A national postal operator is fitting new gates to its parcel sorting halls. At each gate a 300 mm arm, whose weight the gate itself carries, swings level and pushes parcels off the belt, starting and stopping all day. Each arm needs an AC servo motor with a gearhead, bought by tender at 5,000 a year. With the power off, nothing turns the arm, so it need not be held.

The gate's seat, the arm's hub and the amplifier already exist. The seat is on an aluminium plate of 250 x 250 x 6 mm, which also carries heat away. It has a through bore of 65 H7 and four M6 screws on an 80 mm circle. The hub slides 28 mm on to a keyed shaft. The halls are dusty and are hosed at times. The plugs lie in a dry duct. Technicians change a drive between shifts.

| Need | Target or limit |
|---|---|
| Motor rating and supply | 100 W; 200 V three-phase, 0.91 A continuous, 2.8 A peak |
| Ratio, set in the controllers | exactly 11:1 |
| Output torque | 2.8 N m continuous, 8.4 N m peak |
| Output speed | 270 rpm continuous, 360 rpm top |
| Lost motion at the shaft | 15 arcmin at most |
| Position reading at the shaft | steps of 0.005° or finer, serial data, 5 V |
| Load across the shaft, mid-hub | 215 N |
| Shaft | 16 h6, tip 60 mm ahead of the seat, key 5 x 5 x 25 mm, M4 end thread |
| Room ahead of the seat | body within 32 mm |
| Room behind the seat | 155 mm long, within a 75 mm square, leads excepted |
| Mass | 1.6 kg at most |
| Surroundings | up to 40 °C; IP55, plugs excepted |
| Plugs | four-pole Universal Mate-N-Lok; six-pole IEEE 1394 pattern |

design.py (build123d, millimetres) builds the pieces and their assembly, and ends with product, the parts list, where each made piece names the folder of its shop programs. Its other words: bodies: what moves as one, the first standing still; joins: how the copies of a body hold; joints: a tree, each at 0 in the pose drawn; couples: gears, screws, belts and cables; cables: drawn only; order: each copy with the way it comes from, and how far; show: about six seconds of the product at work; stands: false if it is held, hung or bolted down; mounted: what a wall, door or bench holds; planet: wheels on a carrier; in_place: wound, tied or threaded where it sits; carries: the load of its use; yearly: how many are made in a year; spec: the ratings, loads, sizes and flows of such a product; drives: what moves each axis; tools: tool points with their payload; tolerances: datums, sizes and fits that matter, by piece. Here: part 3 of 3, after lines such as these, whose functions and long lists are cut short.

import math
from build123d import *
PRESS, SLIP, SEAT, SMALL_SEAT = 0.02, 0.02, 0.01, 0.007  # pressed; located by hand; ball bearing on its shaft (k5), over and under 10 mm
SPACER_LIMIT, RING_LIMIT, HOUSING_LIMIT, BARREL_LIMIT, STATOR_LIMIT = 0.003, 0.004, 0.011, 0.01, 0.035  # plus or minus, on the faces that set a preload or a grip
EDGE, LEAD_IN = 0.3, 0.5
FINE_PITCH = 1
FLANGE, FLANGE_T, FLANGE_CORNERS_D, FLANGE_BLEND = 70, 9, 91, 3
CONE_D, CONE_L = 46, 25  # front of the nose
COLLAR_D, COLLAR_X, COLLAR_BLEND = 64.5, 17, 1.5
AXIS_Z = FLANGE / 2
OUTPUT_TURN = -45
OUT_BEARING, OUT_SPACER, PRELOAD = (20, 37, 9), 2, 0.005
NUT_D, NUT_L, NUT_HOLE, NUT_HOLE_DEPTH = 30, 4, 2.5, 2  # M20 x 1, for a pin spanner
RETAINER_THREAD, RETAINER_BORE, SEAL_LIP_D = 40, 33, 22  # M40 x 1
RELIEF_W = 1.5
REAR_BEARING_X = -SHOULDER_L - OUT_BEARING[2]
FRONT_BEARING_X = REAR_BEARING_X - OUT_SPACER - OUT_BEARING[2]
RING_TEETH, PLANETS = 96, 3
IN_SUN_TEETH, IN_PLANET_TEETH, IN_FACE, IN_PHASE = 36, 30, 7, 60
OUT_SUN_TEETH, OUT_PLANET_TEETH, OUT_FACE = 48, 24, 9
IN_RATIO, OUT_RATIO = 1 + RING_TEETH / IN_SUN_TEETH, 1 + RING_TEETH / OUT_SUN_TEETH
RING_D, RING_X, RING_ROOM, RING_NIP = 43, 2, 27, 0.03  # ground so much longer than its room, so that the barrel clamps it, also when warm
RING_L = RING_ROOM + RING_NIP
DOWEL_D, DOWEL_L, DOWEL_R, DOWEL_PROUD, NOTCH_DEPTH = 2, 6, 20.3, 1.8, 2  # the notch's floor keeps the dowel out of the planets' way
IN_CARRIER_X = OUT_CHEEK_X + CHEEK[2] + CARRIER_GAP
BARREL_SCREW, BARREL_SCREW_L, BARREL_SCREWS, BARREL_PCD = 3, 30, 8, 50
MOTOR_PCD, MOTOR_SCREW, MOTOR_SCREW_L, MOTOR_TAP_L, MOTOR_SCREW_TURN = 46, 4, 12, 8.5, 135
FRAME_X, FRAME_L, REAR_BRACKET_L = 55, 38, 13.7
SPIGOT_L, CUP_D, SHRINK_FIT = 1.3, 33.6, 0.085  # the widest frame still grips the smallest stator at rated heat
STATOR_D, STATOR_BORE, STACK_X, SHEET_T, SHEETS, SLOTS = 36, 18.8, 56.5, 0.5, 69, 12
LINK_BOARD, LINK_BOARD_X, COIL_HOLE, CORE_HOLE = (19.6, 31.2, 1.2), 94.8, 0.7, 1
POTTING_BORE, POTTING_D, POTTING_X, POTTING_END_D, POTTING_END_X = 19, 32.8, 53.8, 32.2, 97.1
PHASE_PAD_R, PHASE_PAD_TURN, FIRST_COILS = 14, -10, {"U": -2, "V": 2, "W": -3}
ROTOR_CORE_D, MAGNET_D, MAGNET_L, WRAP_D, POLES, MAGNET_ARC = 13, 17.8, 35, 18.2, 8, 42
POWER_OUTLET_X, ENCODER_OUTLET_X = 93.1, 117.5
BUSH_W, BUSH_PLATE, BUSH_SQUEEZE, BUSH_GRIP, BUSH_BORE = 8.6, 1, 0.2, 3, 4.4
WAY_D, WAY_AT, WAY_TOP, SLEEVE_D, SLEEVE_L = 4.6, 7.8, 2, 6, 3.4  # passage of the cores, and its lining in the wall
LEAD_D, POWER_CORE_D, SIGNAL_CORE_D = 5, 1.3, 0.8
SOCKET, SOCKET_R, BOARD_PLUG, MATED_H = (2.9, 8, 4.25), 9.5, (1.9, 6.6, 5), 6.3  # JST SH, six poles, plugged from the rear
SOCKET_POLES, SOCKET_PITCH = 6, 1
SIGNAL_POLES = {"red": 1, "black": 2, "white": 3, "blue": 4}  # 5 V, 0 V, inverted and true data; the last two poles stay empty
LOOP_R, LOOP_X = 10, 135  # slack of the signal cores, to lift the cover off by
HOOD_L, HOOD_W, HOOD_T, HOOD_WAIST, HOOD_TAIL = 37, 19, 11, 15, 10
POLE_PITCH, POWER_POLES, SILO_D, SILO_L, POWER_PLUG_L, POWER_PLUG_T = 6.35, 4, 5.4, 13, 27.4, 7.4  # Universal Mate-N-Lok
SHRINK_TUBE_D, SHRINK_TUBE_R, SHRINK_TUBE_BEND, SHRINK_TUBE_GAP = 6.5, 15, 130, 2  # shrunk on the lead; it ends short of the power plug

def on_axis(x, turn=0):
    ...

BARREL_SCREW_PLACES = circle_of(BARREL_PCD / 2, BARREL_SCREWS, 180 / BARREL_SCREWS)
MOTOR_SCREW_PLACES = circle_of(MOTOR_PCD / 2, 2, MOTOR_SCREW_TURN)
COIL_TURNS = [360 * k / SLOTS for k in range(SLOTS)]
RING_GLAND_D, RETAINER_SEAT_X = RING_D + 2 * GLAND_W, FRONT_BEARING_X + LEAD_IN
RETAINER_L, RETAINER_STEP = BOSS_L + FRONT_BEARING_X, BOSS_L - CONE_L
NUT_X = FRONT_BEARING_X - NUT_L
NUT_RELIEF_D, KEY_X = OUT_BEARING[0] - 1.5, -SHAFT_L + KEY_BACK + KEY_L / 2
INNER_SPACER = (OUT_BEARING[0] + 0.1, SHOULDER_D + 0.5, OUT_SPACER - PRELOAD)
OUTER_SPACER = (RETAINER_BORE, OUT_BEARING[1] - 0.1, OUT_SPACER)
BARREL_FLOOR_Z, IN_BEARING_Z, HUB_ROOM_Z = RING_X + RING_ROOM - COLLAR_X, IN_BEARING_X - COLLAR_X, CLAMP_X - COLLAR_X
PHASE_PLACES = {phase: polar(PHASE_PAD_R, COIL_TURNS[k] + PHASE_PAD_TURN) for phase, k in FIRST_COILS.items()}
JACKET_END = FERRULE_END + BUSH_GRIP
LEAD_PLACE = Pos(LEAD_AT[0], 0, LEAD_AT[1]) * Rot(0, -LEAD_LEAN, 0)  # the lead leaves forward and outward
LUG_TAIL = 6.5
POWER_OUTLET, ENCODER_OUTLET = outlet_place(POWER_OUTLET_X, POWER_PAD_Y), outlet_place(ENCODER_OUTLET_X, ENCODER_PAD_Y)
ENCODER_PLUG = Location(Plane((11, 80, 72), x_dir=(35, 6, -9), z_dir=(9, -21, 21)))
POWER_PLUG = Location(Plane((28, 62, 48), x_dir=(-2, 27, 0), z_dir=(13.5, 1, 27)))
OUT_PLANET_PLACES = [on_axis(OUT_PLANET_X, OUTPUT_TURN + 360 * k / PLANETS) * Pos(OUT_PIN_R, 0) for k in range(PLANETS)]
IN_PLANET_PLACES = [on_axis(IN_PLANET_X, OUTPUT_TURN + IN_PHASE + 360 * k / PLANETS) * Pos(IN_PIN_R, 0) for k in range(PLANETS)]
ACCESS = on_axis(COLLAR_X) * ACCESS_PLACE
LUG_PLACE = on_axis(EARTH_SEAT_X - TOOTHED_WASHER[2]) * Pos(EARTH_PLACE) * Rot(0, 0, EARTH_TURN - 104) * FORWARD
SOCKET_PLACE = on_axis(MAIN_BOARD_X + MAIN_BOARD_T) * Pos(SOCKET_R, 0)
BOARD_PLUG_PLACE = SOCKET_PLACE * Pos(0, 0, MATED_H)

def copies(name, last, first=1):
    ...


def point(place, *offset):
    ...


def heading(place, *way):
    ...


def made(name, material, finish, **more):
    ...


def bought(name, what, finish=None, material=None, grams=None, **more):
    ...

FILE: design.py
def bearing(name, what, grams):
    return bought(f"{name} inner ring", what, "steel", "bearing steel 100Cr6", 0.3 * grams) | bought(f"{name} outer ring", what, "steel", "bearing steel 100Cr6", 0.7 * grams)


def fine_thread(male, d, z_from, z_to):
    return {"threads": [{"male": male, "d": d, "pitch": FINE_PITCH, "from": [0, 0, z_from], "to": [0, 0, z_to]}]}


def held_length(first, second, limit, *registers):
    """Two faces, each given by a radius and a level, are held to the limit. The first is datum A, and the registers are B and C."""
    faces = [[r, 0, z] for r, z in (first, second)]
    return {"datums": [faces[0], *registers], "features": [{"at": at, "place": limit} for at in faces]}


def put(*names, way=(1, 0, 0), travel=30, **more):
    return {"put": list(names), "from": list(way), "travel": travel, **more}


def front(*names, travel=30, **more):
    return put(*names, way=(-1, 0, 0), travel=travel, **more)


def group(name, *steps):
    return {"group": name, "steps": list(steps)}


def rings(name, k=1):
    return f"{name} inner ring-{k}", f"{name} outer ring-{k}"


def stage(which, first_washer, cheek):
    """Washers, needles, planets and cheek go on the pins from the rear."""
    return [put(*copies("Thrust washer", first_washer + 2, first_washer)), put(*copies(f"{which} needle set", PLANETS)),
            put(*copies(f"{which} planet", PLANETS)), put(*copies("Thrust washer", first_washer + 5, first_washer + 3)), put(cheek)]


def lead(outlet, points, plug, plug_l, bends=()):
    """From the bush, through the points, and round the sleeve's bend, if it has one, into the plug."""
    start, end = outlet * LEAD_PLACE, plug * Pos(plug_l, 0, 0)
    ends = [*(end * Pos(SHRINK_TUBE_GAP, -SHRINK_TUBE_R) * Rot(0, 0, -a) * Pos(0, SHRINK_TUBE_R) for a in bends), end, end * Pos(0.2 - LEAD_D, 0)]
    through = [["frame", point(start, 0, 0, z), heading(start, 0, 0, 1)] for z in (0.2 - JACKET_END, 3)]
    path = [through[-1][1], *points, point(ends[0], 0, 0, 0)]
    through += [["frame", list(p), list((Vector(b) - Vector(a)).normalized())] for a, p, b in zip(path, points, path[2:])]
    through += [["frame", point(place, 0, 0, 0), heading(place, -1, 0, 0)] for place in ends]
    return {"d": LEAD_D, "finish": "black rubber", "through": through}


def core(outlet, d, colour, beside, rest):
    """One core, from the end of its lead's jacket through the way in the wall, and on."""
    start = outlet * LEAD_PLACE
    through = [["frame", point(start, *beside, -JACKET_END), heading(start, 0, 0, -1)], ["frame", point(outlet, WAY_AT + beside[0], beside[1], -BUSH_PLATE - SLEEVE_L / 2), heading(outlet, 0, 0, -1)]]
    return {"d": d, "finish": f"{colour} plastic", "through": through + [["frame", *p] for p in rest]}


def round_the_cup(x, r, angles):
    way = math.copysign(1, angles[0])
    return [[point(on_axis(x, a), r, 0, 0), heading(on_axis(x, a), 0, way, 0)] for a in angles]


def phase_core(phase, colour, beside, r):
    turn = (COIL_TURNS[FIRST_COILS[phase]] + PHASE_PAD_TURN + 180) % 360 - 180
    pad = [[point(on_axis(x), *PHASE_PLACES[phase], 0), [-1, 0, 0]] for x in (POTTING_END_X, LINK_BOARD_X + LINK_BOARD[2])]
    angles = sorted({math.copysign(28, turn), turn - math.copysign(22, turn)}, key=abs)
    return core(POWER_OUTLET, POWER_CORE_D, colour, beside, round_the_cup(POWER_OUTLET_X + WAY_AT + beside[0], r, angles) + pad)


def signal_core(colour, pole):
    """Past the socket to the rear, once round the cover's room, and into its pole of the plug."""
    beside, at_pole = (len(SIGNAL_POLES) + 1) / 2 - pole, (pole - (SOCKET_POLES + 1) / 2) * SOCKET_PITCH
    rise = [point(SOCKET_PLACE, 4, beside, SOCKET[2]), [1, 0, 0]]
    loop = round_the_cup(LOOP_X - 0.9 * beside, LOOP_R, range(55, 300, 60))
    return core(ENCODER_OUTLET, SIGNAL_CORE_D, colour, (0, -0.9 * beside), [rise, *loop, [point(BOARD_PLUG_PLACE, 0, at_pole, 0), [-1, 0, 0]]])


BLACK, STEEL, HARD, RUBBER, RESIN = "black paint", "steel", "case-hardening steel 16MnCr5", "black rubber", "black plastic"
OUT_PLANETS, IN_PLANETS = ([f"{which} planet {k + 1}" for k in range(PLANETS)] for which in ("output", "input"))
INNER, OUTER, COILS, MAGNETS = copies("Inner lamination", SHEETS), copies("Outer lamination", SHEETS), copies("Coil", SLOTS), copies("Magnet", POLES)
STACKERS, RECEPTACLES, ALONG = copies("Board stacker", 2), copies("Board receptacle", 2), [1, 0, 0]
ENCODER_PLUG_NAME = "encoder plug, 6 poles, IEEE 1394 pattern (Molex 54280)"

product = {
    "name": "AC servo motor 100 W with 11:1 planetary gearhead",
    "yearly": 5000,
    "pieces": {
        **made("Gear housing", "aluminium 6061-T6", BLACK, **fine_thread(False, RETAINER_THREAD, -CONE_L, RETAINER_SEAT_X - RELIEF_W)),
        **made("Front retainer", "aluminium 6061-T6", BLACK, **fine_thread(True, RETAINER_THREAD, RETAINER_STEP, RETAINER_L)),
        **made("Gear barrel", "aluminium 6061-T6", BLACK),
        **made("Output shaft", "alloy steel 42CrMo4", STEEL, **fine_thread(True, OUT_BEARING[0], NUT_X - LEAD_IN, FRONT_BEARING_X - LEAD_IN)),
        **made("Locknut", "steel C45", STEEL, **fine_thread(False, OUT_BEARING[0], 0, NUT_L)),
        **made("Inner spacer", "steel C45", STEEL),
        **made("Outer spacer", "steel C45", STEEL),
        **made("Ring gear", "alloy steel 42CrMo4", STEEL),
        **made("Output planet", HARD, STEEL),
        **made("Input planet", HARD, STEEL),
        **made("Output planet pin", "bearing steel 100Cr6", STEEL),
        **made("Input planet pin", "bearing steel 100Cr6", STEEL),
        **made("Output sun", HARD, STEEL),
        **made("Input sun", HARD, STEEL),
        **made("Input carrier", "alloy steel 42CrMo4", STEEL),
        **made("Carrier cheek", "steel DC01", STEEL),
        **made("Thrust washer", "spring steel", STEEL),
        **made("Clamp hub", "alloy steel 42CrMo4", STEEL),
        **made("Front bracket", "aluminium A380", BLACK),
        **made("Frame", "aluminium 6061-T6", BLACK),
        **made("Rear bracket", "aluminium A380", BLACK),
        **made("Inner lamination", "electrical steel M400-50A", STEEL),
        **made("Outer lamination", "electrical steel M400-50A", STEEL),
        **made("Connection board", "FR4", "green plastic"),
        **made("Rotor shaft", "steel C45", STEEL),
        **made("Encoder housing", "PBT-GF30", RESIN),
        **made("Dust ring", "PBT-GF30", RESIN),
        **made("Disc hub", "aluminium 6061-T6", "aluminium"),
        **made("Detector board", "FR4", "green plastic"),
        **made("Main board", "FR4", "green plastic"),
        **made("Encoder cover", "PBT-GF30 V0", RESIN),
        **made("Cover gasket", "rubber NBR", RUBBER),
        **made("Lead outlet", "PBT-GF30 V0", RESIN),
        **made("Lead bush", "rubber NBR", RUBBER),
        **bearing("Output bearing", "angular-contact ball bearing 7904A5 20x37x9, 25 degrees, flush ground", 37),
        **bearing("Input bearing", "BEARING 6801", 6),  # the sealed kind, which keeps the grease from the motor
        **bearing("Drive bearing", "BEARING 608", 12),
        **bearing("Tail bearing", "BEARING 696", 4),
        **bought("Output seal", "shaft lip seal 18x26x4 NBR", RUBBER, "rubber NBR", 2),
        **bought("Key", "parallel key DIN 6885 A 5x5x25", STEEL, "steel C45"),
        **bought("Bond pin", "slotted spring pin ISO 8752 2x6", STEEL, "spring steel"),
        **bought("Ring dowel", "ISO2338 2x6"),
        **bought("Barrel O-ring", "ORING 43x1", RUBBER, "rubber NBR"),
        **bought("Motor O-ring", "ORING 30x1", RUBBER, "rubber NBR"),
        **bought("Output needle set", "needle roller bearing cage K3x5x9, hardened", STEEL, "bearing steel 100Cr6"),
        **bought("Input needle set", "needle roller bearing cage K3x5x7, hardened", STEEL, "bearing steel 100Cr6"),
        **bought("Input circlip", "circlip for bores, without lugs, SB 21", "blackened steel", "spring steel", flexible=True),
        **bought("Drive circlip", "circlip for bores, without lugs, SB 22", "blackened steel", "spring steel", flexible=True),
        **bought("Wave washer", "wave spring washer 11x14.8x0.15, free height 1.2", STEEL, "spring steel", flexible=True),
        **bought("Access plug", "rubber blanking plug for a 6 mm hole", RUBBER, "rubber NBR"),
        **bought("Clamp screw", "ISO4762 M3x10", "blackened steel"),
        **bought("Barrel screw", "ISO4762 M3x30", "blackened steel"),
        **bought("Motor screw", "ISO4762 M4x12", "zinc steel"),
        **bought("Tie screw", "ISO4762 M3x50", "zinc steel"),
        **bought("Earth screw", "ISO7045 M3x6"),
        **bought("Earth washer", "lock washer DIN 127 M3", STEEL, "spring steel"),
        **bought("Toothed washer", "serrated lock washer DIN 6798 A M3", "zinc steel", "spring steel"),
        **bought("Cover screw seal", "ORING 2.5x1", RUBBER, "rubber NBR"),
        **bought("Cover washer", "ISO7089 M2.5", "blackened steel"),
        **bought("Hub screw", "ISO7045 M2.5x6"),
        **bought("Encoder screw", "ISO7045 M2x20"),
        **bought("Detector screw", "TAPPING 2.2x6.5"),
        **bought("Cover screw", "ISO4762 M2.5x35", "blackened steel"),
        **bought("Power outlet screw", "ISO4762 M2.5x8", "blackened steel"),
        **bought("Encoder outlet screw", "TAPPING 2.2x9.5", "blackened steel"),
        **bought("Coil", "self-bonded stator coil in 0.15 insulating film, 90 turns of 0.27 enamelled copper, 2.2 ohm, class F", "copper", "copper", 3.8),
        **bought("Stator potting", "filled epoxy potting resin, class F", RESIN, "epoxy", 5),
        **bought("Magnet", "neodymium arc magnet N42SH 17.8x13x35, 42 degrees, nickel plated", "nickel", "neodymium", 3.5),
        **bought("Magnet wrap", "resin-bonded glass tape 0.2", "#d8c890 plastic", "glass fibre tape", 0.7),
        **bought("Earth lug", "crimp ring terminal M3, tinned", "tin", "copper"),
        **bought("Lead ferrule", "hexagon crimp ferrule for the jacket of a 5 mm lead, tinned", "tin", "brass C260"),
        **bought("Code disc", "encoder disc, chrome on glass, 512 lines with index and commutation tracks", "clear", "glass"),
        **bought("Encoder lamp", "infrared LED 3 mm with collimating lens, 870 nm, 20 mA", "clear", "epoxy", 0.1),
        **bought("Board stacker", "board stacking pin header 1x4, pitch 1.27", RESIN, "brass C260", 0.2),
        **bought("Board receptacle", "socket strip 1x4, pitch 1.27", RESIN, "PA6", 0.1),
        **bought("Disc shim", "precision shim washer 3x5x0.2", STEEL, "spring steel"),
        **bought("Board socket", "JST BM06B-SRSS-TB socket, 6 poles, keyed", "#efe6d0 plastic", "PA6", 0.15),
        **bought("Board plug", "JST SHR-06V plug, 6 poles, keyed", "white plastic", "PA6", 0.1),
        **bought("Type label", "self-adhesive polyester label", "white plastic", "PET", flexible=True),
        **bought("Data label", "self-adhesive polyester label, wide", "white plastic", "PET", flexible=True),
        **bought("Rear label", "self-adhesive polyester label, small", "white plastic", "PET", flexible=True),
        **bought("Encoder plug hood", ENCODER_PLUG_NAME, "#8a8c8c plastic", "PBT-GF30", 8),
        **bought("Encoder plug shell", ENCODER_PLUG_NAME, "nickel", "steel DC01"),
        **bought("Encoder plug insert", ENCODER_PLUG_NAME, RESIN, "PBT-GF30", 1),
        **bought("Power plug", "power plug, 4 poles, 600 V (AMP Universal Mate-N-Lok 350779-1)", "#ebe7d6 plastic", "PA6", 6),
        **bought("Plug sleeve", "heat-shrink tube 9/3, black", RESIN, "HDPE"),
    },

    # The spacers set the output bearings' preload, the ring gear and its two seats the barrel's clamp, and the frame's bore and the yoke the stator's grip
    "tolerances": {
        **{name: held_length(((bore + outside) / 4, 0), ((bore + outside) / 4, length), SPACER_LIMIT)
           for name, (bore, outside, length) in (("Inner spacer", INNER_SPACER), ("Outer spacer", OUTER_SPACER))},
        "Ring gear": held_length((DOWEL_R, RING_L), (DOWEL_R, 0), RING_LIMIT, [(RING_D - SLIP) / 2, 0, RING_L / 2]),
        "Gear housing": held_length((BARREL_PCD / 2, COLLAR_X), (DOWEL_R, RING_X), HOUSING_LIMIT, [RING_D / 2, 0, FLANGE_T]),
        "Gear barrel": held_length((BARREL_PCD / 2, 0), (DOWEL_R, BARREL_FLOOR_Z), BARREL_LIMIT, [RING_D / 2, 0, BARREL_FLOOR_Z / 2], [*BARREL_SCREW_PLACES[0], BARREL_FLOOR_Z / 2]),
        "Frame": {"features": [{"at": [(STATOR_D - SHRINK_FIT) / 2, 0, FRAME_L / 2], "size": "JS7"}]},
        "Outer lamination": {"features": [{"at": [STATOR_D / 2, 0, SHEET_T / 2], "size": [-STATOR_LIMIT, STATOR_LIMIT]}]},
    },
    # Needles and thrust washers idle between pin and planet, or between two suns; here each goes with one of its neighbours
    "bodies": {
        "frame": ["Gear housing-1"],
        "output": ["Output shaft-1", "Key-1", "Locknut-1", "Inner spacer-1", "Carrier cheek-1", *copies("Output bearing inner ring", 2),
                   *copies("Output planet pin", PLANETS), *copies("Output needle set", PLANETS), *copies("Thrust washer", 7)],
        "input carrier": ["Input carrier-1", "Output sun-1", "Carrier cheek-2", *copies("Input planet pin", PLANETS), *copies("Input needle set", PLANETS),
                          *copies("Thrust washer", 13, 8)],
        "rotor": ["Rotor shaft-1", *MAGNETS, "Magnet wrap-1", "Clamp hub-1", "Clamp screw-1", "Input sun-1", "Thrust washer-14", "Input bearing inner ring-1",
                  "Drive bearing inner ring-1", "Tail bearing inner ring-1", "Disc shim-1", "Disc hub-1", "Code disc-1", "Hub screw-1"],
        **{body: [copy] for body, copy in zip(OUT_PLANETS + IN_PLANETS, copies("Output planet", PLANETS) + copies("Input planet", PLANETS))},
    },
    "joins": [
        ["Output seal-1", "Front retainer-1", "press"], ["Key-1", "Output shaft-1", "press"], ["Access plug-1", "Gear barrel-1", "press"],
        *[[ring, "Output shaft-1", "press"] for ring in copies("Output bearing inner ring", 2)],
        *[[dowel, "Gear housing-1", "press"] for dowel in copies("Ring dowel", 2)],
        *[[pin, holder, "press"] for pin in copies("Output planet pin", PLANETS) for holder in ("Output shaft-1", "Carrier cheek-1")],
        *[[pin, holder, "press"] for pin in copies("Input planet pin", PLANETS) for holder in ("Input carrier-1", "Carrier cheek-2")],
        ["Locknut-1", "Output shaft-1", "glue"], ["Front retainer-1", "Gear housing-1", "glue"],  # screwed, with a sealing thread lock that a spanner breaks
        ["Output sun-1", "Input carrier-1", "glue"],  # the spline carries the torque, and retaining compound fills its play
        ["Input sun-1", "Clamp hub-1", "press"], ["Input bearing inner ring-1", "Clamp hub-1", "press"],
        ["Clamp hub-1", "Rotor shaft-1", "clamp"], ["Drive bearing inner ring-1", "Rotor shaft-1", "press"], ["Tail bearing inner ring-1", "Rotor shaft-1", "press"],
        *[[a, b, "press"] for stack in (INNER, OUTER) for a, b in zip(stack, stack[1:])],  # by their interlocks
        *[[a, b, "press"] for a, b in zip(INNER, OUTER)],  # the yoke is warmed to 150 C, and drops over the teeth
        *[[sheet, "Frame-1", "press"] for sheet in OUTER],  # the frame is shrunk on at 220 C
        *[["Stator potting-1", piece, "glue"] for piece in (INNER[0], *COILS, "Connection board-1")],
        *[[pin, piece, "press"] for pin, bracket in zip(copies("Bond pin", 2), ("Front bracket-1", "Rear bracket-1")) for piece in (bracket, "Frame-1")],
        *[[coil, "Connection board-1", "solder"] for coil in COILS],
        *[[magnet, other, "glue"] for magnet in MAGNETS for other in ("Rotor shaft-1", "Magnet wrap-1")],
        ["Code disc-1", "Disc hub-1", "glue"], ["Encoder lamp-1", "Main board-1", "solder"], ["Board socket-1", "Main board-1", "solder"],
        *[[stacker, "Detector board-1", "solder"] for stacker in STACKERS], *[[receptacle, "Main board-1", "solder"] for receptacle in RECEPTACLES],
        ["Board plug-1", "Board socket-1", "press"], *[[a, b, "press"] for a, b in zip(STACKERS, RECEPTACLES)],  # plugged: their sprung contacts grip
        ["Front bracket-1", "Frame-1", "glue"], ["Rear bracket-1", "Frame-1", "glue"],  # the tie screws hold them; this is a flange sealant
        ["Type label-1", "Frame-1", "glue"], ["Rear label-1", "Encoder cover-1", "glue"],
        ["Data label-1", "Frame-1", "glue"],  # it sticks to the rear bracket and the cover too
    ],
    "joints": [
        *[{"name": name, "type": "hinge", "on": "frame", "moves": name, "at": [x, 0, AXIS_Z], "axis": ALONG}
          for name, x in (("output", REAR_BEARING_X), ("input carrier", IN_CARRIER_X), ("rotor", STACK_X))],
        *[{"name": name, "type": "hinge", "on": on, "moves": name, "at": point(place, 0, 0, face / 2), "axis": ALONG}
          for names, on, at, face in ((OUT_PLANETS, "output", OUT_PLANET_PLACES, OUT_FACE), (IN_PLANETS, "input carrier", IN_PLANET_PLACES, IN_FACE))
          for name, place in zip(names, at)],
    ],
    "couples": [
        *[{"follows": name, "drive": "output", "ratio": -RING_TEETH / OUT_PLANET_TEETH, "between": [copy, "Ring gear-1"], "planet": True}
          for name, copy in zip(OUT_PLANETS, copies("Output planet", PLANETS))],
        {"follows": "input carrier", "drive": "output", "ratio": OUT_RATIO, "between": ["Output sun-1", "Output planet-1"], "planet": True},
        *[{"follows": name, "drive": "input carrier", "ratio": -RING_TEETH / IN_PLANET_TEETH, "between": [copy, "Ring gear-1"], "planet": True}
          for name, copy in zip(IN_PLANETS, copies("Input planet", PLANETS))],
        {"follows": "rotor", "drive": "input carrier", "ratio": IN_RATIO, "between": ["Input sun-1", "Input planet-1"], "planet": True},
    ],
    # 0.38 N m/A hot, and 0.345 at the peak current, where the teeth saturate: 0.318 and 0.955 N m at the rotor, times 11, times 0.8; 4,000 rpm at the rotor.
    "drives": [{"joint": "output", "by": ["Coil-1", "Magnet-1"], "rated": 2.8, "peak": 8.4, "speed": 2180, "brake": False}],
    "tools": [{"on": "Output shaft-1", "at": [KEY_X, 0, AXIS_Z], "payload_kg": 22}],
    # Motor rail: three phases, 200 V pulsed, 0.91 A rated and 2.8 A peak, from the amplifier in its cabinet, by the power plug and the power lead.
    #   Cores U (red), V (white) and W (blue) end on the connection board, which joins four coils a phase in star; earth (green) ends on a toothed washer,
    #   on a spot-faced, bare pad in the rear bracket. Two spring pins in bare holes carry it on to the frame, with the core, and to the front bracket;
    #   the faces by which motor, barrel and housing are screwed together are left bare.
    # Encoder rail: 5 V, 0.1 A, from the amplifier, by the encoder plug and the encoder lead (5 V red, 0 V black, data pair white and blue) to poles 1 to 4 of the main board's socket.
    #   The main board feeds the lamp, and the detector board through the two stackers; its RS-485 driver sends the position back, past a TVS array at the socket.
    #   The stackers are soldered to one board and their receptacles to the other, so both pairs mate in one move, with no lead between them.
    # There is no brake. Fuse and overload trip are in the amplifier; the stop button opens a contactor ahead of it.
    # At rated load the hot stator loses about 30 W, and the gears 20 W. Most of it leaves through potting, frame, barrel and flange into the machine: the rating counts
    #   on an aluminium plate of 250 x 250 x 6 and on 40 C round it. The winding, which is class F, then rises about 80 K of the 105 that it may.
    #   The encoder makes 0.2 W, and its boards, on their plastic housing, reach about 75 C.
    # Each lead ends whole in its plug: the cores' fan to the contacts, and the encoder lead's shield, are left out
    "cables": [
        lead(POWER_OUTLET, [(76, 48, 36), (57, 66, 44), (38, 92, 53), (11, 104, 58), (-1, 88, 57), (12, 58, 50), (40, 40, 42), (59, 49, 34), (60, 76, 32)],
             POWER_PLUG, POWER_PLUG_L, [SHRINK_TUBE_BEND * k / 3 for k in (3, 2, 1, 0)]),
        lead(ENCODER_OUTLET, [(108, 44, 39), (93, 54, 51), (79, 67, 67), (56, 69, 78), (46, 49, 73), (55, 30, 63), (75, 30, 51), (92, 42, 43), (92, 67, 45), (74, 84, 54)],
             ENCODER_PLUG, HOOD_L),
        phase_core("U", "red", (-0.7, 0.7), 13), phase_core("W", "blue", (0.7, 0.7), 13), phase_core("V", "white", (-0.7, -0.7), 13),
        core(POWER_OUTLET, POWER_CORE_D, "green", (0.7, -0.7),
             round_the_cup(POWER_OUTLET_X + WAY_AT + 0.7, 13, (28, 60)) + [[point(LUG_PLACE, LUG_TAIL, 0, 1), heading(LUG_PLACE, -1, 0, 0)]]),
        *[signal_core(colour, pole) for colour, pole in SIGNAL_POLES.items()],
    ],
    # The gears get 3 g of grease, and every screw in metal but the earth's gets thread lock. Each lead is soldered or plugged first, then threaded outward through
    # wall and bush, and drawn through as the bracket or the cover closes. Its ferrule is crimped on, then come the outlet and the plug
    # The magnets are glued in a jig that takes its angle from the shaft's flats. The disc is centred on its hub by its own track, with the index square to the slot,
    # before the glue sets. The two or three degrees that are left are measured against the winding's voltage, and stored in the encoder's controller.
    "order": [
        {"put": ["Gear housing-1"]},
        put(*copies("Ring dowel", 2)),
        group("output shaft", {"put": ["Output shaft-1"]}, put(*copies("Output planet pin", PLANETS)), front(*rings("Output bearing", 2), travel=60),
              front("Inner spacer-1", travel=55), front("Outer spacer-1", travel=55), front(*rings("Output bearing", 1), travel=55), front("Locknut-1", travel=45)),
        front("@output shaft", travel=45),
        group("retainer", {"put": ["Front retainer-1"]}, front("Output seal-1")),
        front("@retainer", travel=45),
        put("Thrust washer-7"), *stage("Output", 1, "Carrier cheek-1"),
        put("Ring gear-1"), put("Barrel O-ring-1"),
        group("input stage", {"put": ["Input carrier-1"]}, put(*copies("Input planet pin", PLANETS)), front("Output sun-1"), *stage("Input", 8, "Carrier cheek-2")),
        put("@input stage"),
        group("barrel", {"put": ["Gear barrel-1"]}, put(*rings("Input bearing")), put("Input circlip-1"), put("Clamp hub-1"), front("Input sun-1"), front("Thrust washer-14")),
        put("@barrel"), put(*copies("Barrel screw", BARREL_SCREWS), travel=40),
        # The sheets interlock into their two stacks as the press blanks them; here they are listed one by one
        group("yoke", {"put": OUTER[:1]}, *[put(sheet, travel=5) for sheet in OUTER[1:]]),
        group("core", {"put": INNER[:1]}, *[put(sheet, travel=5) for sheet in INNER[1:]],
              *[put(coil, way=heading(on_axis(0, a), 1, 0, 0), travel=10) for coil, a in zip(COILS, COIL_TURNS)], front("@yoke", travel=45)),
        group("stator", {"put": ["Frame-1"]}, put("@core", travel=45), put("Connection board-1"), {"put": ["Stator potting-1"], "in_place": "poured"}),
        group("rotor", {"put": ["Rotor shaft-1"]}, *[put(magnet, way=heading(on_axis(0, 360 * k / POLES), 1, 0, 0), travel=10) for k, magnet in enumerate(MAGNETS)],
              {"put": ["Magnet wrap-1"], "in_place": "wound"}, put(*rings("Tail bearing"))),
        group("rear end", {"put": ["Rear bracket-1"]}, front("Bond pin-2"), front("Toothed washer-1"), front("Earth lug-1"), front("Earth washer-1"), front("Earth screw-1"), front("Wave washer-1")),
        group("disc", {"put": ["Disc hub-1"]}, put("Code disc-1")),
        group("detector", {"put": ["Detector board-1"]}, put(*STACKERS)),
        group("electronics", {"put": ["Main board-1"]}, put("Board socket-1"), front("Encoder lamp-1"), front(*RECEPTACLES)),
        group("motor", {"put": ["Front bracket-1"]}, put(*rings("Drive bearing")), put("Drive circlip-1"), put("Bond pin-1"), put("@rotor"), put("@stator", travel=70),
              put("@rear end"), put(*copies("Tie screw", 2), travel=65),
              put("Encoder housing-1"), put("@detector"), put(*copies("Detector screw", 2)), put("Disc shim-1"), put("@disc"), put("Hub screw-1"), put("Dust ring-1"), put("@electronics"),
              put(*copies("Encoder screw", 2)), put("Board plug-1", travel=15), put("Cover gasket-1"), put("Encoder cover-1", travel=40),
              put(*copies("Cover screw seal", 2)), put(*copies("Cover washer", 2)), put(*copies("Cover screw", 2), travel=45),
              put(*copies("Lead bush", 2), way=(0, 1, 0), travel=15), put(*copies("Lead ferrule", 2), way=heading(POWER_OUTLET * LEAD_PLACE, 0, 0, 1), travel=10),
              put(*copies("Lead outlet", 2), way=(0, 1, 0), travel=15),
              put(*copies("Power outlet screw", 2), *copies("Encoder outlet screw", 2), way=(0, 1, 0), travel=15)),
        put("Motor O-ring-1"), put("@motor"),
        *[{"put": [screw], "path": [[MOTOR_SCREW_L + 2, 0, 0], [0, *p]]} for screw, p in zip(copies("Motor screw", 2), MOTOR_SCREW_PLACES)],
        put("Clamp screw-1", way=heading(ACCESS, 0, 0, 1), travel=40), put("Access plug-1", way=heading(ACCESS, 0, 0, 1), travel=10),
        put("Key-1", way=heading(on_axis(0, OUTPUT_TURN), 1, 0, 0), travel=10),
        put("Type label-1", way=(0, -1, 1), travel=10), put("Data label-1", way=(0, -1, 0.3), travel=10), put("Rear label-1", travel=10),
        put("Plug sleeve-1", way=heading(POWER_PLUG, 1, 0, 0), travel=5), put("Power plug-1", way=heading(POWER_PLUG, -1, 0, 0), travel=5),
        put("Encoder plug hood-1", "Encoder plug shell-1", "Encoder plug insert-1", way=heading(ENCODER_PLUG, -1, 0, 0), travel=5),
    ],
    "show": [{"move": {"output": 360}, "seconds": 2.5}, {"move": {"output": 270}, "seconds": 1}, {"move": {"output": 180}, "seconds": 1}, {"move": {"output": 0}, "seconds": 1.5}],
    "carries": [{"on": ["Output shaft-1"], "newtons": 215}],
    "stands": False,
    "mounted": ["Gear housing-1"],
    # The mass is an estimate: 0.5 kg of motor and 0.9 kg of gearhead. IP55 leaves out the plugs.
    "spec": {"grams": 1400, "volts": 200, "watts": 100, "ip": 55, "mates": [["Gear housing-1", "PCD 80"], ["Output shaft-1", "M4"]],
             "loads": [{"joint": "output", "newton_metres": 8.4}]},
}
